Our fire brigade's bomb squad needs a tracked bomb-disposal robot with an arm, so that nobody has to walk up to a suspect package.
Neighbouring brigades will order the same machine, and each keeps its own in repair with hand tools.

1. Volume: 30 a year.
2. Working width at most 660 mm, for doorways. It must also pass a 550 mm train aisle after a few minutes' change by hand.
3. At least 3 km/h on firm ground, slopes and stairs to 40°, and 2 hours on a charge. Batteries are changed in the field without tools.
4. It lifts 15 kg close to its body. It holds 5 kg straight ahead, 1.3 m beyond its own foremost part.
5. It takes objects from racks 1.9 m up, grips things up to 150 mm across, and squeezes with at least 150 N.
6. The operator sees the way ahead, the way back, the grip and the whole scene.
7. It works with our console, whose on-board radio unit measures 110 x 144 x 32 mm and takes 12 V, 15 W.
8. It carries our gas detector (121 x 72 x 40 mm, 400 g) and radiation meter (153 x 88 x 52 mm, 550 g). Our other accessories fit MIL-STD-1913 rails.
9. Rain, mud and dust; it is hosed down afterwards.
10. At most 40 kg with both instruments, carried by two people.
11. 24 V nominal. The console's stop must halt all motion, and no load may drop when power goes.
12. This is a premium product: function and easy repair come before price.
13. The maker is a special-vehicle firm with a machine shop, sheet-metal work, welding and printing. It can call on foundries, moulders, gear cutters, forges, coaters, electronics assemblers and catalogue suppliers.

**Design reasoning**

## What loads the robot

Three cases set the sizes.

- **5 kg at full reach.** The jaws' centre lies 528 + 655 + 280 + 335 = 1798 mm from the shoulder. The load asks 5 × 9.81 × 1.80 = 88 Nm there. I estimate the arm's own weight at another 89 Nm, so the shoulder holds 177 Nm.
- **15 kg close in.** With the forearm 55° below level, the elbow carries 15 × 9.81 × 0.99 × 0.574 = 84 Nm, plus the arm's own weight.
- **A 40° slope.** At 45 kg on 190 mm wheels, each side needs 45 × 9.81 × 0.643 × 0.095 / 2 = 13.5 Nm.

## Doorway, aisle and stairs

| Choice | Taken | Alternative, and why it loses |
|---|---|---|
| Running gear | Tracks, with four wheels that come off by hand | Fixed wheels: 592 mm wide, too wide for the aisle |
| Keeping upright at full reach | Two front flippers as props | None: the tipping line stays at the front axle, up to 222 mm further back |
| Turret position | 186 mm ahead of the middle between the axles | Middle: reach beyond the flippers falls from 1474 to 1288 mm, under the 1300 asked |
| Arm joints | Worm gears; the motors of shoulder, elbow and wrist lie inside the tubes | Gearmotor on the joint's axis: the shoulder's is 150 mm long and would stick out sideways |
| Extra reach | Hand-set telescope, 280 mm | None: reach falls to 1194 mm |

On wheels, the track cleats hang 21 mm clear of the floor, so they don't scrub. With the star nuts and wheels off, the robot is 497 mm wide and runs on its tracks.

Each rear axle has a 20 Nm geared motor. The track carries the drive to the front pulley, and the flipper belt carries it on to the front wheel. The rear axle slides to tension the track; the flipper plate slides on its hub to tension its belt.

## Flippers that hold the robot up

With 5 kg far ahead, nearly all the weight moves onto the flipper tips. At the 39.5 kg budget that is 44.5 × 9.81 × 0.222 = 97 Nm at most. The motor gives 45 Nm, and a 13:30 spur pair makes 45 × 30/13 × 0.97 = 101 Nm of it. A friction clutch slips at 120 Nm, so that a fall on the flippers doesn't load the teeth without limit. An encoder on the shaft keeps the angle after a slip.

## Joints: what is asked and what is there

| Axis | Asked | Motor × ratio × efficiency |
|---|---|---|
| Turret | 43 Nm, full reach on a 14° cross slope | 3.2 × 30 × 0.47 = 45 Nm |
| Shoulder | 177 Nm | 16.3 × 25 × 0.51 = 208 Nm, rated 190 |
| Elbow | 62 Nm from 5 kg at full reach or 84 from 15 kg close in, plus own weight | 9.2 × 30 × 0.47 = 130 Nm |
| Wrist pitch | 16 Nm from 5 kg; 49 from 15 kg with the hand level, plus own weight | 4 × 28 × 0.47 = 53 Nm |
| Wrist roll | an off-centre grip | 3.3 × 44/14 × 0.97 = 10 Nm |

Turret and elbow share a module 2.5 worm set rated 200 Nm. The shoulder peaks at 240 Nm, so its set has module 3 teeth, 23 mm wide, specified at 275 Nm. Both have 50 mm centres, so the 96 mm drums share one cover.

At a lead angle of 6.8° the shoulder's worm may run back, so the motor's brake holds the arm. The three large joints turn in pairs of crossed roller bearings. Two 5 mm dowels on a 42 mm circle take the shoulder's torque into the turret's bracket: 240 / 0.042 = 5.7 kN each, or 291 MPa in shear, so they are hardened.

## Jaws

A 2.6 Nm motor turns an M12 screw. Its bronze nut is a rack between two toothed sectors, which swing parallelogram fingers, so the pads stay parallel. The screw pushes with 2π × 2.6 × 0.3 / 0.00175 = 2.8 kN. At 19.5 mm on two sectors with 148 mm links, that grips with 184 N. The jaws open to 2 × 148 × sin 35° = 170 mm. The screw locks itself.

## Batteries, deck and cables

Two 200 Wh packs slide out sideways through the track loops, each behind a door with one thumb screw. Packs under the deck would mean undoing 22 screws to change them.

Two MIL-STD-1913 rails run along the deck. The arm base and the rear box clamp on the same rails. The arm base slides off forwards as a whole, and the rear box after it. The box holds the radio unit; the tray above it carries the two instruments under a strap and, across its rear, a short rail of the same standard for other accessories. That rail is bolted to the tray on the bench, and sits to the right, clear of the gas detector's lead.

The arm's power, bus and video pass through slip rings and the hollow joint shafts. A coiled lead crosses the telescope. The post camera's cable runs outside the arm, where it can be changed quickly. The console's stop opens one relay that feeds the motors of tracks, flippers and arm, and the brakes close. The gripper's camera shares the arm's supply and goes dark; the other cameras stay on, and with them the post camera's pan and tilt.

## Materials and processes at 30 a year

No housing reaches a quantity that repays a mould or casting pattern, so shapes come from plate, bar and tube.

| Pieces | Material | Process, and what it asks |
|---|---|---|
| Hull | 5052 sheet, 2 and 4 mm; the top from thicker plate | Laser, fold, weld; the deck's seat is milled after welding |
| Deck | 6061, 6 mm | Laser, pockets milled from below |
| Joint housings, arm base, rear box | 6061 | Milled; rounded inside corners |
| Joint covers | 6061 | Turned; register and bearing seat in one chucking |
| Joint shafts, brackets, links | 7075 | Turned, milled or laser-cut |
| Pulleys | 6061, hard anodised | Turned, teeth milled |
| Rims, star nuts | Acetal | Turned; the nuts' grips milled |
| Spur gears | 16MnCr5 | Hobbed, hardened, bores ground |
| Grip screw and sectors; rack nut | 42CrMo4; bronze | Turned or milled, teeth cut |
| Gaskets | Foam | Laser-cut; 1.5 mm squeezed to 1 mm on metal stops |

Worm sets, gearmotors, bearings, belts, tyres, packs, cameras and slip rings are bought.

## Building and mending it

The hull is welded and coated first. Rear axles are pressed into their housings on the bench, then the flipper gearing goes in and the flipper shaft slides through it. Tracks, boards and deck follow. Each worm joint is a bench assembly; the turret's hangs in the arm base, and the others are pinched on their tubes. The wheels go on last.

## Check against the brief

| Need | Verdict |
|---|---|
| Width 660 / 550 mm | Met: 592, and 497 without wheels |
| 3 km/h | Met on wheels: 100 rpm × π × 0.19 m = 3.6 km/h. Missed on bare tracks: 100 rpm × 0.4 m = 2.4 km/h. Is that enough for the buyer in a train aisle? A faster gear would cost torque on slopes |
| 40° | Torque met, 13.5 of 20 Nm; grip and balance on stairs to be tested |
| 2 hours | To be tested: 400 Wh allows 200 W on average |
| Battery change | Met, by hand: one thumb screw on each door |
| 15 kg close in | Torque met just off the floor, with the forearm 55° down. Level, it needs 146 Nm plus own weight, which is above the elbow's lasting 130 and near its peak of 200; how long its motor bears that has to be worked out, and higher lifts, balance, and the jaws' hold on 15 kg, are to be tested |
| 5 kg, 1.3 m ahead | Reach met, 1.47 m. Torque not shown: the shoulder's 177 of 190 Nm and the turret's 43 of 45 rest on my estimate of the arm's weight, which has to be worked out from its pieces; balance on the flippers to be tested |
| 1.9 m high | Height met: jaws' centre at 2.15 m straight up, and at 1.9 m with the hand 15° above level. There it is only 0.2 m ahead of the front wheels, so the flippers must be raised to come close |
| Grip 150 mm, 150 N | Met: 170 mm, 184 N |
| Four views | Met by four cameras with the forearm level or raised. The post camera tilts only 30° up, so with the forearm steeply down it sees the ground and not the scene. Before such a job the post, which leans 19° ahead, must be set 60° back by hand: the camera can then look level until the forearm is 60 − 19 + 30 = 71° down |
| Radio, instruments | Met in size and supply: a well of 214 × 158 × 32.5 mm, 2 A at 12 V, and a 230 × 216 mm tray for both instruments. Whether the radio unit takes CAN and four video signals must be asked of the buyer |
| Other accessories on rails | Met by the tray's rail, 126 mm long with 11 slots. The deck's rails alone would miss it with the rear box on, as arm base and rear box take up nearly their whole length |
| Rain, mud, dust, hosing down | To be tested |
| Repair with hand tools | Not shown: bearings, gears and coupling hubs are set with retaining compound, so how a brigade frees them, or swaps a whole joint, has to be worked out |
| 40 kg | **Missed**: the budget was 39.5 kg, but the pieces add up to about 45. Some 5 kg must come out, first from the arm, as a lighter hull costs balance at full reach; which pieces can spare it has to be worked out. The only handles for two carriers are on the battery doors: whether it hangs level from them, and they hold, isn't shown and must be calculated |
| 24 V, stop, no dropped load | Met for tracks, flippers and arm by relay, brakes and the self-locking screw. Missed for the post camera's pan and tilt, which the relay doesn't cut. Their motors need a separate supply from behind it, so that the picture stays on; the control board's outlet, the camera's lead and a pan-tilt unit that takes two supplies have to be worked out |
| Price | Not costed |

The extra mass also touches the flippers: 50 × 9.81 × 0.222 = 109 Nm is over their lasting torque and only 9% under the clutch's slip. With the 5 kg taken out it is 45 × 9.81 × 0.222 = 98 Nm, well clear of the slip but only 3% under the lasting 101, so the motor's lift must be tested at that load.

Also open:

- At full reach sideways nothing props the robot, and about 1.5 kg tips it. The controller must therefore let the arm reach far out only ahead, over lowered flippers; the limits have to be worked out with the telescope fully out, on wheels and on bare tracks.
- The telescope can't be changed during a run; the buyer must say whether setting it beforehand will do, or it needs a drive.
- The post camera can meet the upper arm near the end of the elbow's travel, so the controller must stop the elbow short of it.
- The turret and the wrist have no hard stops, and past 180° the turret would wind up the post camera's cable. Stops, or limits in the controller, must be added.
- The worm sets' ratings hold for slow, occasional lifts, and their supplier must confirm them.

The model below doesn't yet have the 5 kg taken out, nor the separate supply for pan and tilt. Its release waits for both, for the sums on the arm's torques and the carrying handles, for a way to free the bonded parts or swap a joint, for the arm's limits in the controller, and for the buyer's answers on the speed on bare tracks, the telescope and the radio unit's signals.

design.py (build123d, millimetres) builds the pieces and their assembly, and ends with product, the parts list, where each made piece names the folder of its shop programs. Its other words: bodies: what moves as one, the first standing still; joins: how the copies of a body hold; joints: a tree, each at 0 in the pose drawn; stops: copies that meet at the end of a range; loops: pins that close a linkage; couples: gears, screws, belts and cables; rolls: how it runs on the floor; springs: their two ends; order: each copy with the way it comes from, and how far; show: about six seconds of the product at work; along: threaded on before the wire is fixed; yearly: how many are made in a year; spec: the ratings, loads, sizes and flows of such a product; drives: what moves each axis; tools: tool points with their payload; harnesses: wires and cables with their ends, holds and runs, cut to length; tolerances: datums, sizes and fits that matter, by piece. Part 1 of 5:

FILE: design.py
"""Tracked EOD robot with flippers, removable wheels and a five-axis worm-driven arm. It faces -x."""

import math
from collections import defaultdict
from contextlib import contextmanager
from functools import cache
from typing import NamedTuple

from build123d import *


# ---------------------------------------------------------------- pose, in degrees
FLIPPER_LIFT, ARM_LEAN, POST_LEAN, HAND_LIFT, HAND_ROLL, FINGER_SPREAD = 9, 26, 19, 7, 13, 19

# ---------------------------------------------------------------- hull
AXLE_X, AXLE_Z = 250, 95
HULL_Y, SIDE_T, PAN_T, BEND_R = 155, 4, 2, 3
INNER_Y = HULL_Y - SIDE_T
FLOOR_Z, RIM_Z, FRAME_T, GASKET_T, DECK_Z = 60, 149, 4, 1, 160
GASKET_FREE, STOP_D = 1.5, {3: 5, 4: 7.5}  # self-adhesive closed-cell EPDM foam, squeezed by a third onto stops round the screws
DECK_T = DECK_Z - RIM_Z - FRAME_T - GASKET_T
PAN_LINE = [(-262, RIM_Z + FRAME_T), (-302, 128), (-302, 92), (-272, FLOOR_Z), (268, FLOOR_Z), (286, 80), (286, RIM_Z)]
NOSE_X, TAIL_X = PAN_LINE[1][0], PAN_LINE[-1][0]
FRONT_EYE, REAR_EYE, SWITCH_AT = (0, 110), (0, 126), (88, 134)  # y and z on the end walls
DECK_HALF = [(-258, 124, 6), (-152, 124, 10), (-100, 155, 10), (130, 155, 10), (182, 124, 10), (284, 124, 6)]
HATCH_HALF = [(-244, 108, 10), (-148, 108, 10), (-84, 148, 10), (114, 148, 10), (178, 108, 10), (271, 108, 6)]
DECK_LUGS, LUG_D = [(x, s * 148.5) for x in (-43, 15, 72) for s in (-1, 1)], 17
DECK_SCREWS = [(x, s * y) for x, y in ((-251, 28), (-251, 76), (-185, 117), (-103, 145), (133, 145), (184, 117), (264, 117), (277, 45)) for s in (-1, 1)] + DECK_LUGS
EARTH_AT = (140, 72)  # the bonding screw on each side
WING_Y, PLUG_X, SPARE_X, ANTENNA_X, PAYLOAD_AT = 137, -67, -18, 99, (263, -97)
BAY_X, BAY_Z, BAY_H, BAY_T = (-80, 118), 121, 60, 20
PACK_X, PACK_H = (-44, 102), 44  # the way in for a pack
PACK_L, PACK_PLAY, PACK_GAP, PACK_MID, SHELF_Z = 122, 3, 4, sum(PACK_X) / 2, BAY_Z - PACK_H / 2
DOCK_Y, DOCK_T, DOCK_FEET = HULL_Y + BAY_T - PACK_GAP - PACK_L, 12, (-36, 36)
BAY_SCREWS, THUMB_AT = [(-68, 0), (110, 0), (110, 22)], (110, 11)
LATCH_SCREWS = [(x, z) for x in (-74, -61) for z in (-14, 14)]
DOOR_T, DOOR_X, DOOR_H, DOOR_PLAY = 5, -50, 58, 0.5
TONGUE_L, TONGUE_H, TONGUE_R = 5, 48, 2  # the door's tongue lies in a pocket of the latch plate, whose ends take the handle's pull
HANDLE_X, HANDLE_SPAN, HANDLE_H, HANDLE_D, HANDLE_R = 17, 100, 32, 8, 14
SHELF_LINE = [(PACK_X[1] + 8, FLOOR_Z + PAN_T), (PACK_X[1] + 8, SHELF_Z), (PACK_X[0] - 8, SHELF_Z), (PACK_X[0] - 8, FLOOR_Z + PAN_T)]
TIE_X, TIE_PITCH = (PACK_X[0] + 10, PACK_X[1] - 10), 11  # bridges for cable ties
BOARD_T, BOARD_EDGE, STANDOFF_H, MOTOR_PLUG = 1.6, 5, 10, (32, 71)
BOARDS = {"drive": (164, 0, 88, 200), "control": (-116, 0, 92, 160), "arm": (-68, -30, 76, 60)}  # middle, length and width

# ---------------------------------------------------------------- running gear
BELT_PITCH, PULLEY_TEETH, TIP_TEETH = 10, 40, 18
BELT_TOOTH, BELT_GROOVE = (5.3, 3.5, 2.5), (6.6, 25, 3.4)  # DIN 7721 T10: a tooth's root, tip and height; a groove's width, flank angle and depth
PULLEY_R, TIP_R = (n * BELT_PITCH / math.tau for n in (PULLEY_TEETH, TIP_TEETH))
PULLEY_D, TIP_D = (round(2 * r - 1.8, 1) for r in (PULLEY_R, TIP_R))
PULLEY_Y, PULLEY_W, PULLEY_WEB, TRACK_W = 162, 39, 6, 37
TRACK_Y = PULLEY_Y + PULLEY_W / 2
FLIPPER_L, FLIPPER_Y, FLIPPER_T, FLIPPER_BELT_W = 222.2, 218, 8, 28  # the centres of a 740 belt
FLIPPER_ENDS = (58, 24.5)
REAR_SEAT_Y, FRONT_SEAT_Y = PULLEY_Y + PULLEY_W, FLIPPER_Y + FLIPPER_BELT_W / 2
SEAT_D, STUD_CIRCLE, HOUSING_CIRCLE, TIP_CIRCLES, NUT_WASHER_T = 40, 54, 52, (12, 23), 1
REAR_SPIGOT, REAR_FLANGE, TRACK_TAKE_UP = 41, (74, 6), (-6.5, 1.5)  # each rear axle slides, to take the track and to tension it
AXLE_CAP_D, AXLE_CAP_H, AXLE_CAP_Z = 32, 7, -6  # a standard 32 x 7 sealing cap in an H8 bore shuts the hollow rear axle and its keyway
JACK_X, JACK_T, JACK_AXIS, JACK_SCREWS = (-54, -44), 9, 4.3, [(-49, -7.5), (-49, 7.5)]  # its jack screw's block, from the rear axle
SLIDE_X, SLIDE_W, SLIDE_TONGUE, SLIDE_TRAVEL, EARS_X = (-16, 28), 36, 4, 12, (70, 76)  # each flipper slides on its hub likewise
SHAFT_D, SHAFT_FLATS, STUB_D, STUB_Y, STUB_GAP = 20, 17.2, 17, 242.5, 0.5
SHAFT_GROUND, HUB_FLATS = SHAFT_D - 0.02, SHAFT_FLATS + 0.1  # the flipper shaft slides by hand through its bearings and hubs
AXLE_KEYWAY, MOTOR_KEYWAY, ROLL_KEYWAYS, SPUR_BACKLASH = (5, 9.3), (4, 7.8), [(2, 4), (8, 15.8)], 0.06  # DIN 6885; backlash in modules
GUIDE_L, GUIDE_H, GUIDE_T, GUIDE_MID, GUIDE_SCREWS = 116, 14, 8, 127, [(-42, 0), (0, 0), (37, -2), (42, 3), (47, -2)]
SKID_L, SKID_W, SKID_Z = 380, 44, (30, 34.7, 43)  # the sprung skid backs the lower run of the track
SPRING_T, SPRING_R, SPRING_Y, SPRING_W = 1.5, 6, 157, 30
SPRING_TOP = BAY_Z - BAY_H / 2 - SPRING_T
SPRING_LINE = [(-180, 60), (-153, SKID_Z[2]), (-133, SKID_Z[2]), (-80, SPRING_TOP), (-57, SPRING_TOP), (4, SKID_Z[2]), (24, SKID_Z[2]), (99, SPRING_TOP), (121, SPRING_TOP), (139, SKID_Z[2]), (164, SKID_Z[2])]
SPRING_FEET, FOOT_SCREW_Y, SPRING_HEADS, HEAD_SCREW_Y = (-143, 14, 153), (164.5, 172, 179.5), (-68, 110), (164.5, 179.5)  # the last hole of each row serves the other side
BUFFER_SCREWS, BUFFER_T = (15, 26), 5  # along the free leg of the spring
WHEEL_D, TYRE_ROWS, BEAD_CIRCLE, DISC_CIRCLE, WHEEL_SCREWS = 190, 34, 125, 105, 10
SPUR_MODULE, SPUR_TEETH, SPUR_SHIFT, SPUR_W, SPUR_Y = 2, (13, 30), 0.4, 18, 108  # flipper drive
SPUR_CENTRES = SPUR_MODULE * sum(SPUR_TEETH) / 2
BULKHEAD_Y, BULKHEAD_T, PINION_PLATE_T = 94, 10, 8
CLUTCH_END, CLUTCH_KEY = 140, (6, 3.5, 50)  # the key's width, depth in the shaft and length
KEY_STOP = CLUTCH_END - CLUTCH_KEY[2] - 3
NOSE_LEG, REAR_LEG, PINION_SCREWS = [(-40, 12)], [(74, -20), (74, 4)], [(SPUR_CENTRES, -23), (SPUR_CENTRES, 23)]  # screws of the gear case, from the front axle

# ---------------------------------------------------------------- deck fittings
RAIL_Y, RAIL_L, RAIL_H, RAIL_SCREWS = 102, 506, 11.5, [k * 80.08 for k in (-3, -1, 1, 3)]
RAIL_HALF = [(7.8, 0), (7.8, 5.3), (10.6, 8.1), (10.6, 8.7), (7.8, RAIL_H)]  # MIL-STD-1913
RAIL_SLOT, RAIL_PITCH, RAIL_SLOTS = 5.23, 10.01, 49  # MIL-STD-1913
CLAMP_L, CLAMP_H, CLAMP_SCREWS, CLAMP_THREADS, CLAMP_INSET = 62, 10.5, (-24.5, 24.5), (-16, 16), 4
CLAMP_Y, CROSS_BOLT_Y, CROSS_THREAD_Y, CROSS_BOLT_Z = 18, (-19.5, 20.5), -11, -0.4  # a clamp's bolt lies in a slot of the rail
CLAMP_TOP = DECK_Z + RAIL_H + CLAMP_H
CHEEK_X, CHEEK_FEET, CHEEK_T, CHEEK_H = -11 * RAIL_PITCH, 11 * RAIL_PITCH, 25, 36
CHEEK_SCREWS = [(x, z) for x in (-40, 40) for z in (9, 25)]
BASE_Y, BASE_Z, BASE_WALL, BASE_TOP = 79, (164, 226), 3, 4
BASE_PLAN = [(-246, -32, 12), (-168, -BASE_Y, 12), (-3, -BASE_Y, 12), (-3, BASE_Y, 12), (-246, BASE_Y, 6)]
BASE_SCREWS = [(-10, -72), (-10, 72), (-90, -73), (-168, -72.5), (-239.5, -28), (-239.5, 72.5), (-88, 74)]
GLAND_AT, VENT_AT, SPARE_SCREWS, RING_T = (-112, 10), (-121, -25), [(-11, -15), (-11, 55)], 5
BOX_X, BOX_FEET = 14.5 * RAIL_PITCH, 7.5 * RAIL_PITCH
BOX_L, BOX_W, BOX_WALL_Y, BOX_H, BOX_BELLY, BOX_FOOT_T, LID_T = 220, 212, 93, 20, 20, 4, 2
BAR_X, BAR_W, BAR_H, LID_SCREW_Y = 72, 11, 16, 86
TRAY_T, TRAY_L, TRAY_LIP = 2, 230, 20
TRAY_Z = CLAMP_TOP + BOX_H + LID_T + BAR_H + TRAY_T
TRAY_LINE = [(BOX_W / 2 + 2, -TRAY_LIP), (BOX_W / 2 + 2, 0), (-BOX_W / 2 - 2, 0), (-BOX_W / 2 - 2, -TRAY_LIP)]
SHORT_RAIL_L, SHORT_RAIL_SLOTS, SHORT_RAIL_SCREWS = 126, 11, (-4 * RAIL_PITCH, 4 * RAIL_PITCH)
SHORT_RAIL_AT = (90, 32)  # from the tray's middle: behind the rear bar, and clear of the gas detector's lead
DUCT_AT, DUCT_D = (BOX_X - 69, 0), 30  # cable way from hull to rear box
RADIO_X, RADIO_LEDGE, RADIO_SCREWS = BOX_X + 45, 7.5, [(x, y) for x in (-45, 45) for y in (-66, 66)]
STRAP_X, STRAP_W = BOX_X + 1, 25
GAS_METER, DOSE_METER = (46, 167, -86, -14, 40), (35, 188, -6, 82, 52)  # x and y from and to, height

# ---------------------------------------------------------------- arm
TURRET_X, TURRET_Z, SHOULDER_Z = -186, 197, 352
UPPER_L, FORE_L, TELESCOPE = 528, 655, 280
TAIL_PLAY, MOUNT_FLANGE, MOUNT_FLOOR, SLIT = 0.02, 3, 11, 3
CROSS_SETBACK = 6  # from the motor's face to the cross screws, whose threads stay 1 clear of its pilot
DOWEL_PLAY = 0.02  # a joint's dowels are tight in its shaft, and slide into the next link
DOWEL_TIGHT = 0.01  # what a hardened dowel, ISO 8734 m6, is over its nominal size


class Gearbox(NamedTuple):
    """Sizes of a worm joint. Its axis is z, the output on +z; the worm lies along y, on +x."""

    module: float
    teeth: int
    worm_d: float
    worm_l: float
    worm_neck: float  # between its thread and its bearings
    face: float
    hub: float  # half the wheel's length
    bearing: tuple
    bore: float
    hollow: float  # the shaft's bore behind its output screws
    land: float  # where the O-rings run
    thread: float
    out: float  # the shaft's face
    drum: float
    barrel: float
    lead_in: float  # the chamfer on the cover's spigot, which clears the worm's tips
    thrust: tuple  # the worm's bearings
    thrust_at: float
    neck: tuple  # from, to, diameter
    tube: tuple  # outside, inside
    plug: float  # what the tube's end is bored to
    key: tuple  # width, height, depth in the shaft, length
    circle: float  # of the output screws
    screw: float
    motor: tuple  # screw circle, screw, shaft, pilot
    coupling: tuple  # diameter, length of a hub, gap between the hubs, key
    backlash: float = 0.35
    key_room: float = 0.3  # over a key's back, in the wheel

    @property
    def centres(self):
        return (self.module * self.teeth + self.worm_d) / 2

    @property
    def back(self):
        return self.hub + self.bearing[2]

    @property
    def top(self):
        return self.back + 5

    @property
    def cavity(self):
        return self.drum - 14

    @property
    def worm_seat(self):
        return self.thrust_at + self.thrust[2]

    @property
    def coupling_at(self):
        return self.worm_seat + 3 + self.coupling[1] + self.coupling[2] / 2

    @property
    def motor_at(self):
        return self.coupling_at + self.coupling[1] + self.coupling[2] / 2 + 1 + MOUNT_FLOOR

    @property
    def cross_at(self):
        return self.motor_at - CROSS_SETBACK

    @property
    def lead_angle(self):
        return math.degrees(math.atan(self.module / self.worm_d))

    @property
    def keyway(self):
        return self.bearing[0] / 2 + self.key[1] - self.key[2] + self.key_room

    @property
    def dowels(self):
        return circle_of(self.circle, 2)

    @property
    def dowel_hole(self):
        """Reamed in the link that the shaft carries."""
        return round(self.screw + 1 + DOWEL_PLAY, 2)

    @property
    def lug(self):
        """Half the width over the neck's pinch lugs, and how far they reach."""
        return 2 * self.screw + 2, self.neck[2] / 2 + 11.5

    @property
    def pinch(self):
        """The pinch screws: along the neck, and behind its axis."""
        return [(self.neck[1] - k * (self.screw + 2), 5 - self.lug[1]) for k in (1, 3)]


LARGE = Gearbox(module=2.5, teeth=30, worm_d=25, worm_l=36, worm_neck=17.5, face=20, hub=12, bearing=(50, 66, 8), bore=24, hollow=32, land=55, thread=45, out=32, drum=96, barrel=72, lead_in=1.5, thrust=(12, 32, 10), thrust_at=28,
                neck=(58, 88, 50), tube=(44, 40), plug=40.5, key=(14, 9, 5.5, 20), circle=42, screw=4, motor=(28, 3, 12, 22), coupling=(30, 14.5, 5, 4))
HEAVY = LARGE._replace(module=3, teeth=25, worm_neck=17, face=23, backlash=0.45, key=(14, 6, 4, 20), key_room=0.1)  # the shoulder: coarser, wider teeth at the same centres, on low keys (DIN 6885-3)
SMALL = Gearbox(module=2, teeth=28, worm_d=19, worm_l=28, worm_neck=13, face=15, hub=10, bearing=(35, 47, 7), bore=16, hollow=20, land=39, thread=32, out=26, drum=76, barrel=54, lead_in=0.5, thrust=(10, 26, 8), thrust_at=22,
                neck=(46, 70, 38), tube=(32, 26), plug=29, key=(10, 8, 5, 16), circle=27, screw=3, motor=(20, 2, 8, 14), coupling=(20, 10.5, 3, 2))
MOTORS = {"Travel": ((62, 58), (60, 137)), "Flipper": ((52, 88), (42, 165)), "Turret": ((36, 34), (34, 84)), "Shoulder": ((36, 62), (34, 150)), "Arm": ((36, 50), (34, 125)),
          "Wrist": ((26, 45), (22, 112)), "Roll": ((30, 20), (24, 60)), "Grip": ((22, 34), (21, 72))}  # the gear's diameter and length; the motor's diameter and the whole length
COVER_ANGLES, CROSS_ANGLES = (55, 105, 155, 205, 255, 305), (45, 135, 225, 315)
PILOT, PLATE_T, TURRET_CIRCLE, GROMMET_L = 2, 12, 82, 8
FOOT_R, FOOT_Z = 46, (8, 22)
JUNCTION_AT, JUNCTION_TURN, JUNCTION_SCREWS, JUNCTION_HOLE = 328, -35, (-2, 20), -20
ROOT_AT, ROOT_END, SPIGOT_END, ROOT_SCREW_AT, ROOT_HOLE_AT = 88, 105, 139, 122, 96.5
OUTER_TUBE, OUTER_END, INNER_START, INNER_SLOT, WIPER_T = (38, 34), 470, 150, (513, 535), 4
ROOT_SEAT, MOTOR_ROOM = (34.5, SPIGOT_END - ROOT_END + 1), 146  # bored in the outer and the inner tube
COIL, COIL_PLUG_L, COIL_GROOVE = (SPIGOT_END, 405), 25, 21  # the coiled lead
SET_SCREWS_AT = (INNER_START + 6, COIL[1] + 12)  # hold the tail bush and the coiled lead's plug
SET_SCREW_TOPS = (SMALL.tube[0] / 2, COIL_GROOVE / 2 + 5)  # the plug's lies under the tube's skin, to pass through the collar
COLLAR_Z, COLLAR_SCREWS, INDEX_AT = (-44, 40), (14, 30), 452
INDEX_STEPS, INDEX_FLOOR = 4, SMALL.tube[0] / 2 - 1.8
POST_HOLES, POST_CIRCLE, POST_PIN_H = 18, 32, 2.5  # the post is set in steps of 20 degrees
POST_PIVOT, POST_TUBE, POST_Z, SLEEVE_Z, HEAD_Z = (31, 52), (26, 20), (30, 135), (85, 190), 200
POST_PINS = [(POST_PIVOT[0], POST_PIVOT[1] + s * POST_CIRCLE / 2) for s in (-1, 1)]
LEVER_Z, LUG_X, HEAD_CIRCLE, TILT_Z = (104, 177), 23, 54, 205
LEVER_TURN = 225
HAND_Y, FLANGE_T, HAND_X, HAND_W, HAND_Z, HAND_WALL, HAND_FRONT = 62, 8, (-38, 62), 60, (-28, 46), 4, 52
HAND_SCREWS = [(56.5, 36), (56.5, 17), (56.5, -20), (-31, -21), (-33.2, 41.2)]
ROLL_MODULE, ROLL_TEETH, ROLL_SHIFT, ROLL_GEAR_X, ROLL_PLATE_X = 1, (14, 44), 0.2, (42, 51), (30, 41)
ROLL_TURN, ROLL_CIRCLE, ROLL_BEARING_X, ROLL_SHAFT_END = 63, 22, ROLL_PLATE_X[0] + 2, 57.5
ROLL_HUB_D, ROLL_OPENING = 31.4, 33  # the roll gear's hub, open at its keyway, rests in the roll plate until the gripper tube is in
ROLL_PLATE_PLAY, TANG_SLOT = 0.05, 4.2  # at each end of the roll plate; the grip screw's slot for a tang of 4
ROLL_PLATE_Z = (HAND_Z[0] + HAND_WALL + ROLL_PLATE_PLAY, HAND_Z[1] - HAND_WALL - ROLL_PLATE_PLAY)
ROLL_AT = polar(ROLL_MODULE * sum(ROLL_TEETH) / 2, ROLL_TURN)
EYE_X, EYE_Z, EYE_D, EYE_FOOT_T, EYE_SCREWS = 24, 80, 50, 4.5, (-16, 16)
PALM_X, PALM_H, PALM_T, PALM_SPIGOT, NOSE_BLOCK_X = (128, 142), 26, 3, (29, 18), (188, 214)
PIVOT, INNER_PIVOT, LINK_L, LINK_T, LINK_Z, SECTOR_PIN = (162, 30), (166, 15), 148, 4, 8.8, 13
SECTOR_MODULE, SECTOR_TEETH, RACK_TEETH, GRIP_THREAD, GRIP_CIRCLE, GRIP_MOTOR_X = 1.5, 26, 5, (12, 1.75), 17, PALM_X[1] - 5
RACK_PITCH, RACK_Y = math.pi * SECTOR_MODULE, PIVOT[1] - SECTOR_MODULE * SECTOR_TEETH / 2
PALM_SCREWS = [(134.5, -14), (134.5, 14), (199, 0), (210, 0)]
NOSE_DOWEL = (204.5, 0)  # takes the screw's thrust
JAW_L, JAW_H, JAW_T, PAD_T, JAW_SCREWS = 60, 28, 5, 1.5, (20, 38)

SEAT, JOURNAL = -0.02, 0.01  # what a bearing's seat (N7) and journal (k5) differ from its rings
AXES = {"X": (Plane.YZ, (1, 0, 0)), "Y": (Plane.XZ, (0, 1, 0)), "Z": (Plane.XY, (0, 0, 1))}
PITCH = {2: 0.4, 3: 0.5, 4: 0.7, 5: 0.8, 6: 1, 8: 1.25}
CLEAR = {2: 2.4, 3: 3.4, 4: 4.5, 5: 5.5, 6: 6.6, 8: 9}
HERE = Location()


# ================================================================ sketches and features
def polar(r, angle):
    return r * math.cos(math.radians(angle)), r * math.sin(math.radians(angle))


def circle_of(d, count, start=0, at=(0, 0)):
    return [(at[0] + x, at[1] + y) for x, y in (polar(d / 2, start + k * 360 / count) for k in range(count))]


def both_sides(half):
    """An outline that is symmetric about the first axis, from its upper half."""
    return [*half, *((p[0], -p[1], *p[2:]) for p in reversed(half) if p[1])]


def discs(d, centres=((0, 0),)):
    with BuildSketch(mode=Mode.PRIVATE) as sketch:
        with Locations(*centres):
            Circle(d / 2)
    return sketch.sketch


def outline(points):
    """A polygon; a third number at a corner is its radius."""
    corners = [tuple(p[:2]) for p in points]
    if sum(a[0] * b[1] - b[0] * a[1] for a, b in zip(corners, corners[1:] + corners[:1])) < 0:
        corners.reverse()
    with BuildSketch(mode=Mode.PRIVATE) as sketch:
        Polygon(*corners, align=None)
        for x, y, r in (p for p in points if len(p) > 2 and p[2]):
            fillet(sketch.vertices().sort_by_distance((x, y, 0))[0], r)
    return sketch.sketch


def oblong(x0, x1, y0, y1, r=0):
    return outline([(x0, y0, r), (x1, y0, r), (x1, y1, r), (x0, y1, r)])


def square(across):
    return oblong(-across / 2, across / 2, -across / 2, across / 2)


def wrap(*circles):
    """The outline of a band round circles (x, y, radius) that are given counter-clockwise."""
    ways = [math.atan2(b[1] - a[1], b[0] - a[0]) - math.acos((a[2] - b[2]) / math.dist(a[:2], b[:2])) for a, b in zip(circles, circles[1:] + circles[:1])]
    on = lambda c, t: (c[0] + c[2] * math.cos(t), c[1] + c[2] * math.sin(t))
    with BuildSketch(mode=Mode.PRIVATE) as sketch:
        with BuildLine():
            for k, c in enumerate(circles):
                if c[2]:
                    ThreePointArc(on(c, ways[k - 1]), on(c, ways[k - 1] + (ways[k] - ways[k - 1]) % math.tau / 2), on(c, ways[k]))
                Line(on(c, ways[k]), on(circles[(k + 1) % len(circles)], ways[k]))
        make_face()
    return sketch.sketch


def bent(line, t, r):
    """The section of a sheet that lies to the left of a line, with bends of inner radius r."""
    ways = [math.atan2(b[1] - a[1], b[0] - a[0]) for a, b in zip(line, line[1:])]
    right, left = [], []
    for (x, y), before, after in zip(line, ways[:1] + ways, ways + ways[-1:]):
        turn = math.remainder(after - before, math.tau)
        reach, mid = t / math.cos(turn / 2), before + turn / 2
        right.append((x, y, (r + t * (turn > 0)) * bool(turn)))
        left.append((x - reach * math.sin(mid), y + reach * math.cos(mid), (r + t * (turn < 0)) * bool(turn)))
    return outline(right + left[::-1])


def blended(sketch, r):
    """Rounds the inside corners; a negative radius rounds the outside ones."""
    return offset(offset(sketch, r, mode=Mode.PRIVATE), -r, mode=Mode.PRIVATE)


def scalloped(d, count, bite_d, depth):
    return discs(d) - discs(bite_d, circle_of(d + bite_d - 2 * depth, count))


def pad(sketch, a, b, axis="Z", mode=Mode.ADD, on=HERE):
    """Extrudes from a to b along an axis. Sketches lie in (y, z) for X, (x, z) for Y and (x, y) for Z."""
    plane, way = AXES[axis]
    extrude(on * Pos(Vector(way) * a) * plane.location * sketch, b - a, dir=(on * Pos(way)).position - on.position, mode=mode)


def cut(sketch, a, b, axis="Z", on=HERE):
    pad(sketch, a, b, axis, Mode.SUBTRACT, on)


def turned(profile, on=HERE, mode=Mode.ADD):
    """Revolves (diameter, z) points about z."""
    revolve(on * Plane.XZ.location * outline([(p[0] / 2, *p[1:]) for p in profile]), Axis(on.position, Plane(on).z_dir), mode=mode)


def drilled(d, centres, a, b, axis="Z", on=HERE):
    cut(discs(d, centres), a, b, axis, on)


def tapped(m, centres, mouth, end, axis="Z", on=HERE):
    """Blind threads, with the core hole three pitches deeper."""
    drilled(m, centres, mouth, end, axis, on)
    drilled(m - PITCH[m], centres, end, end + math.copysign(3 * PITCH[m], end - mouth), axis, on)


def counterbored(m, centres, mouth, seat, end, axis="Z"):
    drilled({2: 4.2, 3: 6.2, 4: 7.5, 5: 9.5}[m], centres, mouth, seat, axis)
    drilled(CLEAR[m], centres, seat, end, axis)


def countersunk(m, centres, mouth, end, axis="Z"):
    """For ISO 10642 heads."""
    plane, way = AXES[axis]
    for centre in centres:
        top = Plane(plane.from_local_coords(centre) + Vector(way) * mouth, z_dir=Vector(way) * (mouth - end)).location
        turned([(0, 0), (2.24 * m, 0), (CLEAR[m], (CLEAR[m] - 2.24 * m) / 2), (CLEAR[m], -abs(mouth - end)), (0, -abs(mouth - end))], top, Mode.SUBTRACT)


def cross_drilled(d, z, r0, r1, angles=CROSS_ANGLES, on=HERE):
    for angle in angles:
        drilled(d, [(0, z)], r0, r1, "X", on * Rot(0, 0, angle))


def ring(inside, outside, z0, z1):
    return [(inside, z0), (outside, z0), (outside, z1), (inside, z1)]


def toothed(module, teeth, backlash, shift=0):
    """The outline of an involute wheel of 20 degrees, with a tooth on +x."""
    r, pressure = module * teeth / 2, math.radians(20)
    base, root, tip = r * math.cos(pressure), r + (shift - 1.25) * module, r + (shift + 1) * module
    thick = module * (math.pi / 2 + 2 * shift * math.tan(pressure)) - backlash
    involute = lambda a: math.tan(a) - a
    half = lambda at: math.degrees(thick / (2 * r) + involute(pressure) - involute(math.acos(min(base / at, 1))))
    low = max(base, root)
    with BuildSketch(mode=Mode.PRIVATE) as sketch:
        with BuildLine():
            for mid in (k * 360 / teeth for k in range(teeth)):
                for s in (-1, 1):
                    ThreePointArc(*(polar(at, mid + s * half(at)) for at in (low, (low + tip) / 2, tip)))
                    if low > root:
                        Line(polar(root, mid + s * half(low)), polar(low, mid + s * half(low)))
                ThreePointArc(*(polar(tip, mid + s * half(tip)) for s in (-1, 0, 1)))
                Line(polar(root, mid + half(low)), polar(root, mid + 360 / teeth - half(low)))
        make_face()
    return sketch.sketch


def worm_groove(size):
    """One right-hand start about z, with the gap on +x at z = 0."""
    m, lead, r = size.module, math.pi * size.module, size.worm_d / 2
    half = lambda at: lead / 4 + (at - r) * math.tan(math.radians(20))
    section = Plane.XZ * outline(both_sides([(at, half(at)) for at in (r - 1.25 * m, r + 1.2 * m)])).face()
    one_turn = Solid.sweep(section, Wire([Edge.make_helix(lead, lead, r)]), is_frenet=True)
    turns = math.ceil(size.worm_l / 2 / lead + 0.5)
    for k in range(-turns, turns):
        add(Pos(0, 0, k * lead) * one_turn, mode=Mode.SUBTRACT)


def gasket_sheet(sketch, z=0):
    """Uncompressed, about the middle of a gap from z upward."""
    pad(sketch, z + (GASKET_T - GASKET_FREE) / 2, z + (GASKET_T + GASKET_FREE) / 2)


def stops(m, centres, play=0):
    """What a cover is screwed down on, and with some play the holes in its gasket."""
    return discs(STOP_D[m] + play, centres)


def keyway(width, to, z0, z1):
    cut(oblong(0, to, -width / 2, width / 2), z0, z1)


def key_shape(width, z0, z1):
    return wrap((0, z0 + width / 2, width / 2), (0, z1 - width / 2, width / 2))


def keyseat(width, length):
    """For a key with square ends."""
    return oblong(-width / 2, width / 2, -length / 2 - 1.6, length / 2 + 1.6, 1.6)


def belt_grooves(d, teeth, z0, z1):
    width, flank, depth = BELT_GROOVE
    half = lambda below: width / 2 - below * math.tan(math.radians(flank))
    groove = outline(both_sides([(d / 2 - depth, half(depth), 1.6), (d / 2 + 0.2, half(-0.2))]))
    cut(Sketch() + [Rot(0, 0, k * 360 / teeth) * groove for k in range(teeth)], z0, z1)


def board_holes(name, placed=True):
    x, y, length, width = BOARDS[name]
    rows = (-1, 0, 1) if width > 100 else (-1, 1)
    return [(x * placed + i * (length / 2 - BOARD_EDGE), y * placed + j * (width / 2 - BOARD_EDGE)) for i in (-1, 1) for j in rows]


ALONG_X = Plane.YZ.location  # turns z onto +x
ALONG_Y = Plane((0, 0, 0), x_dir=(1, 0, 0), z_dir=(0, 1, 0)).location  # turns z onto +y
FLIP = Rot(180, 0, 0)


# ================================================================ standard parts
def hexagon(across):
    return outline(circle_of(across / math.cos(math.pi / 6), 6))


@cache
def make_screw(kind, m, length):
    tip = [(0, -length), (0.78 * m, -length), (m, 0.12 * m - length)]
    with BuildPart() as screw:
        if kind == "Cap":
            d, top = {2: 3.8, 3: 5.5, 4: 7, 5: 8.5, 8: 13}[m], m
            turned([*tip, (m, 0), (d, 0), (d, 0.9 * m), (0.9 * d, m), (0, m)])
        elif kind == "Button":
            d, top = {3: 5.7, 4: 7.6, 5: 9.5, 6: 10.5}[m], 0.55 * m
            turned([*tip, (m, 0), (d, 0), (d, 0.15 * top), (0.8 * d, 0.65 * top), (0.45 * d, top), (0, top)])
        elif kind == "Sunk":
            top = 0
            turned([*tip, (m, -0.62 * m), (2.24 * m, 0), (0, 0)])
        elif kind == "Tapping":
            top = 2.9
            turned([(0, -length), (0.7, -length), (m, 2.8 - length), (m, 0), (6.6, 0), (6.6, 1.7), (4.5, top), (0, top)])
        else:
            top = 0
            turned([*tip, (m, 0), (0, 0)])
        cut(hexagon((0.75 if kind == "Cap" else 0.5) * m), top - 0.4 * m, top)
    return screw.part


@cache
def make_hex_screw(m, length):
    across, head = {4: (7, 2.8), 5: (8, 3.5)}[m]
    with BuildPart() as screw:
        turned([(0, -length), (0.78 * m, -length), (m, 0.12 * m - length), (m, 0), (0, 0)])
        pad(hexagon(across), 0, head)
    return screw.part


@cache
def make_nut(m, across, height, collar=0):
    with BuildPart() as nut:
        pad(hexagon(across) - discs(m), 0, height)
        if collar:
            turned([(m, height), (0.94 * across, height), (0.8 * across, height + collar), (m, height + collar)])
    return nut.part


@cache
def make_ring(inside, outside, height):
    """Washers, shims, seals and standoffs."""
    with BuildPart() as part:
        turned(ring(inside, outside, 0, height))
    return part.part


@cache
def make_circlip(inside, outside, height):
    with BuildPart() as clip:
        pad(discs(outside) - discs(inside) - oblong(0, outside, -1.5, 1.5), 0, height)
    return clip.part


def make_inner_ring(bore, outside, width):
    return make_ring(bore, bore + 0.32 * (outside - bore), width)


def make_outer_ring(bore, outside, width):
    return make_ring(bore + 0.36 * (outside - bore), outside, width)


@cache
def make_dowel(d, length):
    with BuildPart() as pin:
        turned([(0, 0), (0.8 * d, 0), (d, 0.1 * d), (d, length - 0.1 * d), (0.8 * d, length), (0, length)])
    return pin.part


@cache
def make_o_ring(bore, cord):
    with BuildPart() as seal:
        Torus((bore + cord) / 2, cord / 2)
    return seal.part


@cache
def make_key(width, height, length, form="B"):
    """DIN 6885, lying along z with its underside on x = 0."""
    half = width / 2 - 0.01
    with BuildPart() as key:
        pad(key_shape(2 * half, -length / 2, length / 2) if form == "A" else oblong(-half, half, -length / 2, length / 2), 0, height, "X")
    return key.part


@cache
def make_thrust_washer(bore, z0, z1):
    with BuildPart() as washer:
        turned(ring(bore, 16, z0, z1))
    return washer.part


@cache
def make_gearmotor(gear, body, circle, m, shaft, pilot=0):
    """The case, with its mounting face on z = 0. gear: its diameter and length; body: the diameter of motor, brake and drive, and the whole length."""
    (d, front), (can, length) = gear, body
    cap, (nose, rise) = 0.3 * (length - front) - length, (pilot, 2) if pilot else (2 * shaft + 1, -0.5)
    with BuildPart() as case:
        turned([(0, -8), (shaft + 0.1, -8), (shaft + 0.1, rise), (nose, rise), (nose, 0), (d, 0), (d, -front), (can, -front), (can, cap), (can - 1, cap), (can - 1, -length), (0, -length)])
        drilled(m, circle_of(circle, 4, 45), 0, -2.5 * m)
    return case.part


@cache
def make_keyed_shaft(d, length, key, start, screw=0, end=None):
    with BuildPart() as shaft:
        turned([(0, -8), (d, -8), (d, length - 0.5), (d - 1, length), (0, length)])
        pad(key_shape(key, start, end or length - 1), 0, d / 2 + 0.4 * key, "X")
        if screw:
            drilled(screw, [(0, 0)], length - 2.5 * screw, length)
    return shaft.part


@cache
def make_motor_shaft(size):
    _, hub, gap, key = size.coupling
    length = size.motor_at - size.coupling_at - gap / 2 - 0.5
    return make_keyed_shaft(size.motor[2], length, key, length - hub - key / 2)


@cache
def make_tang_shaft():
    with BuildPart() as shaft:
        turned(ring(0, 6, -8, 8))
        for s in (-1, 1):
            cut(oblong(-4, 4, 2 * s, 4 * s), 2.2, 8)
    return shaft.part


@cache
def make_board(name):
    length, width = BOARDS[name][2:]
    with BuildPart() as board:
        pad(oblong(-length / 2, length / 2, -width / 2, width / 2), 0, BOARD_T)
        drilled(3.2, board_holes(name, False), 0, BOARD_T)
    return board.part


@cache
def make_drive_board():
    with BuildPart() as board:
        add(make_board("drive"))
        drilled(3, [(MOTOR_PLUG[0] + 2.3, i * MOTOR_PLUG[1] + j * 8) for i in (-1, 1) for j in (-1, 1)], 0, BOARD_T)  # for the pegs of the motors' sockets
    return board.part


def make_control_board():
    return make_board("control")


def make_arm_board():
    return make_board("arm")


# ================================================================ hull
PAN_STANDOFFS = board_holes("drive") + board_holes("control")


@cache
def make_hull_pan():
    with BuildPart() as pan:
        pad(bent(PAN_LINE, PAN_T, BEND_R), -INNER_Y, INNER_Y, "Y")
        drilled(4.2, PAN_STANDOFFS, FLOOR_Z, FLOOR_Z + PAN_T)
        drilled(12.4, [FRONT_EYE], NOSE_X, NOSE_X + PAN_T, "X")
        drilled(12.4, [REAR_EYE, SWITCH_AT], TAIL_X - PAN_T, TAIL_X, "X")
    return pan.part


@cache
def make_hull_side():
    front, half, (slack, taut) = (-AXLE_X, AXLE_Z), REAR_SPIGOT / 2 + 0.15, TRACK_TAKE_UP
    with BuildPart() as side:
        pad(outline([PAN_LINE[0], *((*p, BEND_R + PAN_T) for p in PAN_LINE[1:-1]), PAN_LINE[-1], (PAN_LINE[0][0], RIM_Z)]), 0, SIDE_T)
        drilled(36.3, [front], 0, SIDE_T)
        cut(oblong(AXLE_X + slack - half, AXLE_X + taut + half, AXLE_Z - half, AXLE_Z + half, 2.2), 0, SIDE_T)  # guides the rear housing, whose flange covers it
        drilled(CLEAR[4], circle_of(HOUSING_CIRCLE, 4, 45, front) + [(x, BAY_Z + z) for x, z in BAY_SCREWS] + [(AXLE_X + x, AXLE_Z + z) for x, z in JACK_SCREWS], 0, SIDE_T)
        drilled(CLEAR[5], [EARTH_AT], 0, SIDE_T)
        cut(oblong(PACK_X[0] - 0.5, PACK_X[1] + 0.5, SHELF_Z - 0.5, SHELF_Z + PACK_H + 0.5, 3), 0, SIDE_T)
    return side.part


@cache
def make_drive_side():
    """The left side, which also carries the flippers' gear case."""
    with BuildPart() as side:
        add(make_hull_side())
        countersunk(5, [(x - AXLE_X, AXLE_Z + z) for x, z in NOSE_LEG + REAR_LEG + PINION_SCREWS], SIDE_T, 0)
    return side.part


def hatch():
    return outline(both_sides(HATCH_HALF)) - discs(LUG_D, DECK_LUGS)


@cache
def make_hull_top():
    with BuildPart() as top:
        pad(oblong(PAN_LINE[0][0] + 1.3, TAIL_X, -HULL_Y, HULL_Y) - hatch(), 0, FRAME_T)
        pad(stops(4, DECK_SCREWS), 0, FRAME_T + GASKET_T)
        drilled(4, DECK_SCREWS, 0, FRAME_T + GASKET_T)
    return top.part


@cache
def make_battery_shelf():
    with BuildPart() as shelf:
        pad(bent(SHELF_LINE, PAN_T, BEND_R), -INNER_Y, INNER_Y, "Y")
        for y0, y1 in ((-136, -60), (-34, 34), (60, 136)):
            cut(oblong(PACK_X[0] + 20, PACK_X[1] - 20, y0, y1, 10), FLOOR_Z, BAY_Z)
            cut(oblong(y0, y1, FLOOR_Z + 10, FLOOR_Z + 28, 8), -AXLE_X, AXLE_X, "X")
        drilled(2.7, [(PACK_MID + x, s * (DOCK_Y - DOCK_T / 2)) for x in DOCK_FEET for s in (-1, 1)], FLOOR_Z, BAY_Z)
        for x in TIE_X:
            for k in range(-4, 4):
                cut(oblong(x - 3, x + 3, (k + 0.5) * TIE_PITCH - 2, (k + 0.5) * TIE_PITCH + 2, 1), FLOOR_Z, BAY_Z)
    return shelf.part


@cache
def make_deck_gasket():
    with BuildPart() as gasket:
        gasket_sheet(outline(both_sides(DECK_HALF)) - hatch() - stops(4, DECK_SCREWS, 0.4))
    return gasket.part


DECK_SOCKETS = [(x, s * WING_Y) for x in (PLUG_X, SPARE_X) for s in (-1, 1)]
SMALL_SOCKETS = [(ANTENNA_X, -WING_Y), (ANTENNA_X, WING_Y), PAYLOAD_AT]


@cache
def make_deck():
    with BuildPart() as deck:
        pad(outline(both_sides(DECK_HALF)), 0, DECK_T)
        for x0, x1, y0, y1 in ((-240, -84, -93, 93), (-76, 54, -93, 93), (98, 252, -93, 93), (-4, 88, -138, -112), (-4, 88, 112, 138), (62, 90, -93, -24), (62, 90, 24, 93)):  # pockets between ribs
            cut(oblong(x0, x1, y0, y1, 11), 0, DECK_T - 2)
        countersunk(4, DECK_SCREWS, DECK_T, 0)
        drilled(4, [(x, s * RAIL_Y) for x in RAIL_SCREWS for s in (-1, 1)], 0, DECK_T)
        drilled(16, DECK_SOCKETS, 0, DECK_T)
        drilled(12, SMALL_SOCKETS, 0, DECK_T)
        drilled(DUCT_D, [DUCT_AT], 0, DECK_T)
    return deck.part


@cache
def make_bay_gasket():
    with BuildPart() as gasket:
        gasket_sheet((bay_outline() & door_outline()) - discs(10.4, [THUMB_AT]), -GASKET_T)
    return gasket.part


def door_outline():
    return outline(both_sides([(DOOR_X - TONGUE_L, TONGUE_H / 2, TONGUE_R), (DOOR_X, TONGUE_H / 2), (DOOR_X, DOOR_H / 2), (BAY_X[1], DOOR_H / 2, 3)]))


def bay_outline():
    return oblong(*BAY_X, -BAY_H / 2, BAY_H / 2, 2) - oblong(*PACK_X, -PACK_H / 2, PACK_H / 2, 5.5)


@cache
def make_bay_frame():
    half, (x, z) = (BAY_T - GASKET_T) / 2, THUMB_AT
    with BuildPart() as frame:
        pad(bay_outline(), -half, half)
        drilled(4, BAY_SCREWS + LATCH_SCREWS, -half, half)
        drilled(8, [(x, -z), (x, z)], -half, half)  # for the insert, on the left or on the right
        tapped(4, [(x, 0) for x in SPRING_HEADS], -BAY_H / 2, 10 - BAY_H / 2, "Y")
    return frame.part


HANDLE_FEET = [(HANDLE_X + s * HANDLE_SPAN / 2, 0) for s in (-1, 1)]


@cache
def make_battery_door():
    """Its tongue slides under the latch plate, and one captive thumb screw shuts it."""
    with BuildPart() as door:
        pad(door_outline(), 0, DOOR_T)
        cut(oblong(BAY_X[0], DOOR_X, -BAY_H, BAY_H), DOOR_T / 2, DOOR_T)
        countersunk(5, HANDLE_FEET, 0, DOOR_T)
        drilled(5, [THUMB_AT], 0, DOOR_T)
    return door.part


@cache
def make_latch_plate():
    x, z = TONGUE_L + DOOR_PLAY, TONGUE_H / 2 + DOOR_PLAY
    with BuildPart() as latch:
        pad(oblong(BAY_X[0], DOOR_X - DOOR_PLAY, -BAY_H / 2, BAY_H / 2, 3), -GASKET_T, DOOR_T)
        cut(oblong(DOOR_X - x, DOOR_X + x, -z, z, TONGUE_R + DOOR_PLAY), -GASKET_T, DOOR_T / 2)
        drilled(CLEAR[4], LATCH_SCREWS, -GASKET_T, DOOR_T)
    return latch.part


@cache
def make_thumb_screw():
    with BuildPart() as screw:
        turned([(0, -18), (5, -18), (5, -12), (3.8, -12), (3.8, 0), (10, 0), (10, 2), (16, 2), (16, 7, 1), (0, 7)])
        cut(discs(1.2, circle_of(16.4, 24)), 2, 7)
    return screw.part


@cache
def make_door_insert():
    with BuildPart() as insert:
        turned([(5, -14), (8, -14), (8, -GASKET_T), (10, -GASKET_T), (10, 0), (5.4, 0), (5.4, -6.5), (5, -6.5)])
    return insert.part


@cache
def make_pack_cushion():  # squeezed by a third
    with BuildPart() as cushion:
        pad(oblong(-22, 22, -15, 15, 3), 0, 1.5 * PACK_GAP)
    return cushion.part


@cache
def make_handle():
    x = HANDLE_SPAN / 2
    with BuildPart() as handle:
        with BuildLine(Plane.XZ):
            FilletPolyline((-x, 0), (-x, HANDLE_H), (x, HANDLE_H), (x, 0), radius=HANDLE_R)
        with BuildSketch(Plane((-x, 0, 0))):
            Circle(HANDLE_D / 2)
        sweep()
        tapped(5, [(-x, 0), (x, 0)], 0, 11)
    return handle.part


def dock_nose():
    return oblong(-20, 20, 7, 19, 3)


@cache
def make_battery():  # it stands on z = 0, with its contacts at y = 0
    half, height = (PACK_X[1] - PACK_X[0] - PACK_PLAY) / 2, PACK_H - PACK_PLAY
    with BuildPart() as pack:
        pad(oblong(-half, half, 0, height, 6), 0, PACK_L, "Y")
        chamfer(pack.edges().group_by(Axis.Y)[0], 2)
        cut(dock_nose(), 0, 10, "Y")
        for s in (-1, 1):  # finger grips
            cut(oblong(s * 32, s * 60, 8, height - 16, 3), PACK_L - 9, PACK_L, "Y")
            cut(oblong(s * 32, s * 60, 8, height - 8, 3), PACK_L - 9, PACK_L - 2, "Y")
    return pack.part


@cache
def make_battery_dock():  # its nose floats by 1.5 and finds the pack
    with BuildPart() as dock:
        pad(oblong(-28, 28, -DOCK_T, 0, 2), 0, 26)
        pad(oblong(-42, 42, -DOCK_T, 0, 2), 0, 3)
        pad(dock_nose(), 0, 9, "Y")
        drilled(3.9, [(x, -DOCK_T / 2) for x in DOCK_FEET], 0, 3)
    return dock.part


@cache
def make_driving_camera():
    with BuildPart() as camera:
        pad(oblong(-34, 34, -14, 14, 6), 0, 16)
        pad(discs(20), 16, 19)
        drilled(14, [(0, 0)], 18, 19)
        drilled(12, [(-22, 0), (22, 0)], 15, 16)  # lamps
        pad(discs(12), -11, 0)
    return camera.part


@cache
def make_main_switch():
    with BuildPart() as switch:
        turned([(0, -16), (11, -16), (11, -10), (12, -10), (12, 0), (20, 0), (20, 4), (16, 8), (0, 8)])
        pad(oblong(-8, 8, -2.5, 2.5, 2), 8, 16)
    return switch.part


# ================================================================ running gear
def axle_housing_profile(seat, spigot, hub, flange, thick, end):
    return [(seat + 0.6, end), (spigot - 1, end), (spigot, end + 0.5), (spigot, 0), (flange, 0), (flange, thick - 0.5), (flange - 1, thick), (hub, thick), (hub, 22), (hub - 2, 23), (seat + 1, 23),
            (seat + SEAT, 22.2), (seat + SEAT, 11), (seat - 4, 11), (seat - 4, end + 7), (seat + SEAT, end + 7), (seat + SEAT, end + 0.3)]


AXLE_HOUSING, REAR_HOUSING = axle_housing_profile(32, 36, 40, 64, 5, -SIDE_T), axle_housing_profile(37, REAR_SPIGOT, 44, *REAR_FLANGE, 0.5 - SIDE_T)
KEY_HOLE = [polar(HOUSING_CIRCLE / 2, 90)]  # a hex key reaches the rear housing's screws through pulley and axle


@cache
def make_axle_housing():
    with BuildPart() as housing:
        turned(AXLE_HOUSING)
        drilled(CLEAR[4], circle_of(HOUSING_CIRCLE, 4, 45), 0, 5)
    return housing.part


@cache
def make_rear_housing():
    with BuildPart() as housing:
        turned(REAR_HOUSING)
        drilled(CLEAR[4], circle_of(HOUSING_CIRCLE, 4, 45), 0, REAR_FLANGE[1])
    return housing.part


@cache
def make_jack_block():
    with BuildPart() as block:
        pad(oblong(*JACK_X, -12, 12, 3), 0, JACK_T)
        drilled(4, JACK_SCREWS, 0, JACK_T)
        drilled(4, [(0, JACK_AXIS)], *JACK_X, "X")
    return block.part


def wheel_seat(z):
    """The wheel's seat and the M40 x 1.5 thread of its star nut, from the face at z."""
    return [(SEAT_D, z), (SEAT_D, z + 15), (SEAT_D - 2, z + 16)]

REAR_AXLE = [(14.6, -49.5), (24, -49.5), (25 + JOURNAL, -49), (25 + JOURNAL, -28), (27, -28), (28, -27), (28, -14), (66, -14), (66, -PULLEY_WEB), (SEAT_D, -PULLEY_WEB),
             *wheel_seat(0)[1:], (AXLE_CAP_D + 1, 16), (AXLE_CAP_D, 15), (AXLE_CAP_D, AXLE_CAP_Z), (20, AXLE_CAP_Z), (20, -25), (14, -25), (14, -49.2)]


@cache
def make_rear_axle():
    with BuildPart() as axle:
        turned(REAR_AXLE)
        keyway(*AXLE_KEYWAY, -50, -25)
        drilled(5.5, KEY_HOLE, -14, -PULLEY_WEB)
        drilled(5.5, circle_of(HOUSING_CIRCLE, 4, 45), -14, -PULLEY_WEB)  # a straight driver reaches all four of the motor's screws
        drilled(5, circle_of(STUD_CIRCLE, 6), -14, -PULLEY_WEB)
    return axle.part


@cache
def make_axle_cap():  # a steel cup in rubber
    d, h = AXLE_CAP_D + 0.2, AXLE_CAP_H
    with BuildPart() as cap:
        turned([(0, h - 1.5), (d - 3, h - 1.5), (d - 3, 0), (d - 1, 0), (d, 1), (d, h), (0, h)])
    return cap.part


TRACK_PULLEY = [(112, 11), (115, 9), (115, 0), (PULLEY_D, 0), (PULLEY_D, 13.5), (116, 13.5), (116, PULLEY_W - 13.5), (PULLEY_D, PULLEY_W - 13.5), (PULLEY_D, PULLEY_W), (SEAT_D + 1, PULLEY_W), (SEAT_D + 0.05, PULLEY_W - 0.5),
                (SEAT_D + 0.05, PULLEY_W - PULLEY_WEB + 0.5), (SEAT_D + 1, PULLEY_W - PULLEY_WEB), (112, PULLEY_W - PULLEY_WEB)]


def spoke_windows(count, r0, r1, spoke, start=0):
    """Windows between straight spokes."""
    half = lambda r: 180 / count - math.degrees(math.asin(spoke / 2 / r))
    return [outline([(*polar(r0, mid - half(r0)), 4.5), (*polar(r1, mid - half(r1)), 4.5), (*polar(r1, mid), 20), (*polar(r1, mid + half(r1)), 4.5), (*polar(r0, mid + half(r0)), 4.5)])
            for mid in (start + k * 360 / count for k in range(count))]


@cache
def make_track_pulley():
    with BuildPart() as pulley:
        turned(TRACK_PULLEY)
        belt_grooves(PULLEY_D, PULLEY_TEETH, 0, PULLEY_W)
        for window in spoke_windows(6, 36, 54, 9, 30):
            cut(window, PULLEY_W - PULLEY_WEB, PULLEY_W)
        drilled(CLEAR[5], circle_of(STUD_CIRCLE, 6) + KEY_HOLE, PULLEY_W - PULLEY_WEB, PULLEY_W)
    return pulley.part


INNER_HUB = [(32.6, -19), (SEAT_D - 1, -19), (SEAT_D, -18.5), (SEAT_D, 0), (66, 0), (66, 3), (PULLEY_D, 3), (PULLEY_D, 12), (32.6, 12),
             (32 + SEAT, 11.7), (32 + SEAT, 5), (28, 5), (28, -12), (32 + SEAT, -12), (32 + SEAT, -18.7)]
OUTER_HUB = [(30.6, -9), (PULLEY_D, -9), (PULLEY_D, -0.5), (66, -0.5), (66, 0), *wheel_seat(0), (31, 16),
             (30 + SEAT, 15.5), (30 + SEAT, 4), (26, 4), (26, -2), (30 + SEAT, -2), (30 + SEAT, -8.7)]


@cache
def make_inner_hub():
    """Runs free on the flipper shaft, carries the front track pulley and drives the flipper belt."""
    with BuildPart() as hub:
        turned(INNER_HUB)
        belt_grooves(PULLEY_D, PULLEY_TEETH, 3, 12)
        for window in spoke_windows(6, 37, 56, 7, 30):
            cut(window, 0, 12)
        drilled(5, circle_of(STUD_CIRCLE, 6), 0, 12)
    return hub.part


@cache
def make_outer_hub():
    """Is driven by the flipper belt across the flipper plate, and carries the front wheel."""
    with BuildPart() as hub:
        turned(OUTER_HUB)
        belt_grooves(PULLEY_D, PULLEY_TEETH, -9, 0)
        for window in spoke_windows(6, 37, 56, 7, 30):
            cut(window, -9, 0)
        drilled(5, circle_of(STUD_CIRCLE, 3), -9, 0)
    return hub.part


SEAL_SLEEVE = [(20.05, 0), (23, 0), (24, 1), (24, 9), (20.05, 9)]


@cache
def make_seal_sleeve():
    with BuildPart() as sleeve:
        turned(SEAL_SLEEVE)
    return sleeve.part


INNER_SPACER, OUTER_SPACER = ring(SHAFT_D + 0.1, 23.5, -12, 5), ring(STUB_D + 0.1, 21, -2, 4)  # between the inner rings of each hub's bearings


@cache
def make_inner_spacer():
    with BuildPart() as spacer:
        turned(INNER_SPACER)
    return spacer.part


@cache
def make_outer_spacer():
    with BuildPart() as spacer:
        turned(OUTER_SPACER)
    return spacer.part


def flipper_shaft_profile(stock=0):
    end = [(SHAFT_D + stock if stock else SHAFT_GROUND, FLIPPER_Y + FLIPPER_T / 2 - 0.2), (STUB_D + stock / 2, FLIPPER_Y + FLIPPER_T / 2 - 0.2), (STUB_D + stock / 2, STUB_Y - 0.5 - stock / 4), (STUB_D - 1, STUB_Y), (0, STUB_Y)]
    return [*((d, -z) for d, z in reversed(end)), *end]


@cache
def make_flipper_shaft():
    width, depth, length = CLUTCH_KEY
    with BuildPart() as shaft:
        turned(flipper_shaft_profile())
        for s in (-1, 1):
            cut(discs(SHAFT_D + 2) - square(SHAFT_FLATS), s * (FLIPPER_Y - FLIPPER_T / 2), s * (FLIPPER_Y + FLIPPER_T / 2))
            tapped(6, [(0, 0)], s * STUB_Y, s * (STUB_Y - 13))
        cut(key_shape(width, CLUTCH_END - 2 * length - 4, CLUTCH_END), -SHAFT_D, depth - SHAFT_D / 2, "Y")  # the key is laid in beside the gear case, and slid into the clutch
        tapped(3, [(0, KEY_STOP)], depth - SHAFT_D / 2, depth - SHAFT_D / 2 + 7, "Y")
    return shaft.part


FLIPPER_TAPER = math.degrees(math.asin((FLIPPER_ENDS[0] - FLIPPER_ENDS[1]) / FLIPPER_L))
GUIDE_PLACE = Rot(0, 0, FLIPPER_TAPER) * Pos(GUIDE_MID, GUIDE_H / 2 - FLIPPER_ENDS[0] - 1)


@cache
def make_flipper_plate():
    half, side, tongue, back = FLIPPER_T / 2, SLIDE_W / 2 + 0.05, SLIDE_TONGUE / 2 - 0.05, SLIDE_X[0] - SLIDE_TRAVEL - 3
    with BuildPart() as plate:
        pad(wrap((0, 0, FLIPPER_ENDS[0]), (FLIPPER_L, 0, FLIPPER_ENDS[1])), -half, half)
        window = oblong(back, EARS_X[0], -side, side, 2.6)  # the hub goes in at its wide end, and back onto the tongues
        for s in (-1, 1):
            cut(window, s * tongue, s * half)
        cut(outline(both_sides([(back, side - SLIDE_TONGUE + 0.2, 2.6), (SLIDE_X[1] - 4, side - SLIDE_TONGUE + 0.2), (SLIDE_X[1] - 4, side, 2.6), (EARS_X[0], side, 2.6)])), -half, half)
        cut(oblong(*EARS_X, -2.7, 2.7), -half, half)  # the jack screw lies between two ears
        cut(outline([(EARS_X[1], -24, 6), (95, -22, 6), (95, 30, 6), (EARS_X[1], 33, 6)]), -half, half)
        cut(outline([(152, -13, 5), (190, -8, 5), (190, 16, 5), (152, 22, 5)]), -half, half)
        drilled(36, [(122, 6)], -half, half)
        drilled(22, both_sides([(-18, 37), (10, 38), (38, 35)]), -half, half)
        drilled(42 + SEAT, [(FLIPPER_L, 0)], -half, half)
        drilled(CLEAR[3], [tuple((GUIDE_PLACE * Pos(*at)).position)[:2] for at in GUIDE_SCREWS], -half, half)
    return plate.part


@cache
def make_flipper_hub():
    half, side = FLIPPER_T / 2, SLIDE_W / 2
    with BuildPart() as hub:
        pad(oblong(*SLIDE_X, -side, side, 3), -half, half)
        cut(discs(SHAFT_D + 0.04) & square(HUB_FLATS), -half, half)
        for s in (-1, 1):
            cut(oblong(*SLIDE_X, s * (side - SLIDE_TONGUE), s * side), -SLIDE_TONGUE / 2, SLIDE_TONGUE / 2)
        drilled(5, [(0, 0)], 0, SLIDE_X[1], "X")
    return hub.part


@cache
def make_belt_guide():
    with BuildPart() as guide:
        pad(oblong(-GUIDE_L / 2, GUIDE_L / 2, -GUIDE_H / 2, GUIDE_H / 2, 4), 0, GUIDE_T)
        drilled(CLEAR[3], GUIDE_SCREWS, 0, GUIDE_T)
    return guide.part


TIP_SCREWS = circle_of(TIP_CIRCLES[0], 3) + circle_of(TIP_CIRCLES[1], 6, 30)
TIP_PULLEY = [(0, 0.1), (29, 0.1), (30, 0.6), (30, 3.5), (34, 3.5), (34, 5), (TIP_D, 5), (TIP_D, 14.5), (61, 14.5), (61, 16), (60, 16.5), (52, 16.5), (50, 13), (0, 13)]


@cache
def make_tip_pulley():
    with BuildPart() as pulley:
        turned(TIP_PULLEY)
        belt_grooves(TIP_D, TIP_TEETH, 5, 14.5)
        drilled(CLEAR[3], TIP_SCREWS, 0, 13)
        drilled(5.5, circle_of(40, 6), 5, 13)
    return pulley.part


def cleated_belt(r0, r1, centres, width, cleat_pitch, cleat_h, rib=0):
    """A toothed belt round two pulleys, the first on the origin and the second on +x."""
    slope = math.asin((r0 - r1) / centres)
    first, run, second = r0 * (math.pi / 2 + slope), centres * math.cos(slope), r1 * (math.pi / 2 - slope)
    length = 2 * (first + run + second)

    def station(s):
        way, s = (1, s) if s <= length / 2 else (-1, length - s)
        angle = math.pi - min(s, first) / r0 - max(s - first - run, 0) / r1
        share = min(max((s - first) / run, 0), 1)
        r = r0 + (r1 - r0) * share
        return Location((centres * share + r * math.cos(angle), way * r * math.sin(angle)), math.degrees(way * angle))

    band = lambda off: wrap((0, 0, r0 + off), (centres, 0, r1 + off))
    spaced = lambda pitch: [station(k * length / round(length / pitch)) for k in range(round(length / pitch))]
    root, tip, height = BELT_TOOTH
    tooth, cleat = outline(both_sides([(-0.85 - height, tip / 2), (-0.85, root / 2), (-0.5, root / 2)])), outline(both_sides([(0.5, 3.4), (1.35 + cleat_h, 1.8)]))
    with BuildPart() as belt:
        pad(band(1.35) - band(-0.85) + [at * tooth for at in spaced(BELT_PITCH)] + [at * cleat for at in spaced(cleat_pitch)], -width / 2, width / 2)
        if rib:
            pad(band(0) - band(-4.85), -rib / 2, rib / 2)
    return belt.part


@cache
def make_track():
    return cleated_belt(PULLEY_R, PULLEY_R, 2 * AXLE_X, TRACK_W, 40, 9, rib=8)


@cache
def make_flipper_belt():
    return cleated_belt(PULLEY_R, TIP_R, FLIPPER_L, FLIPPER_BELT_W, 20, 8)
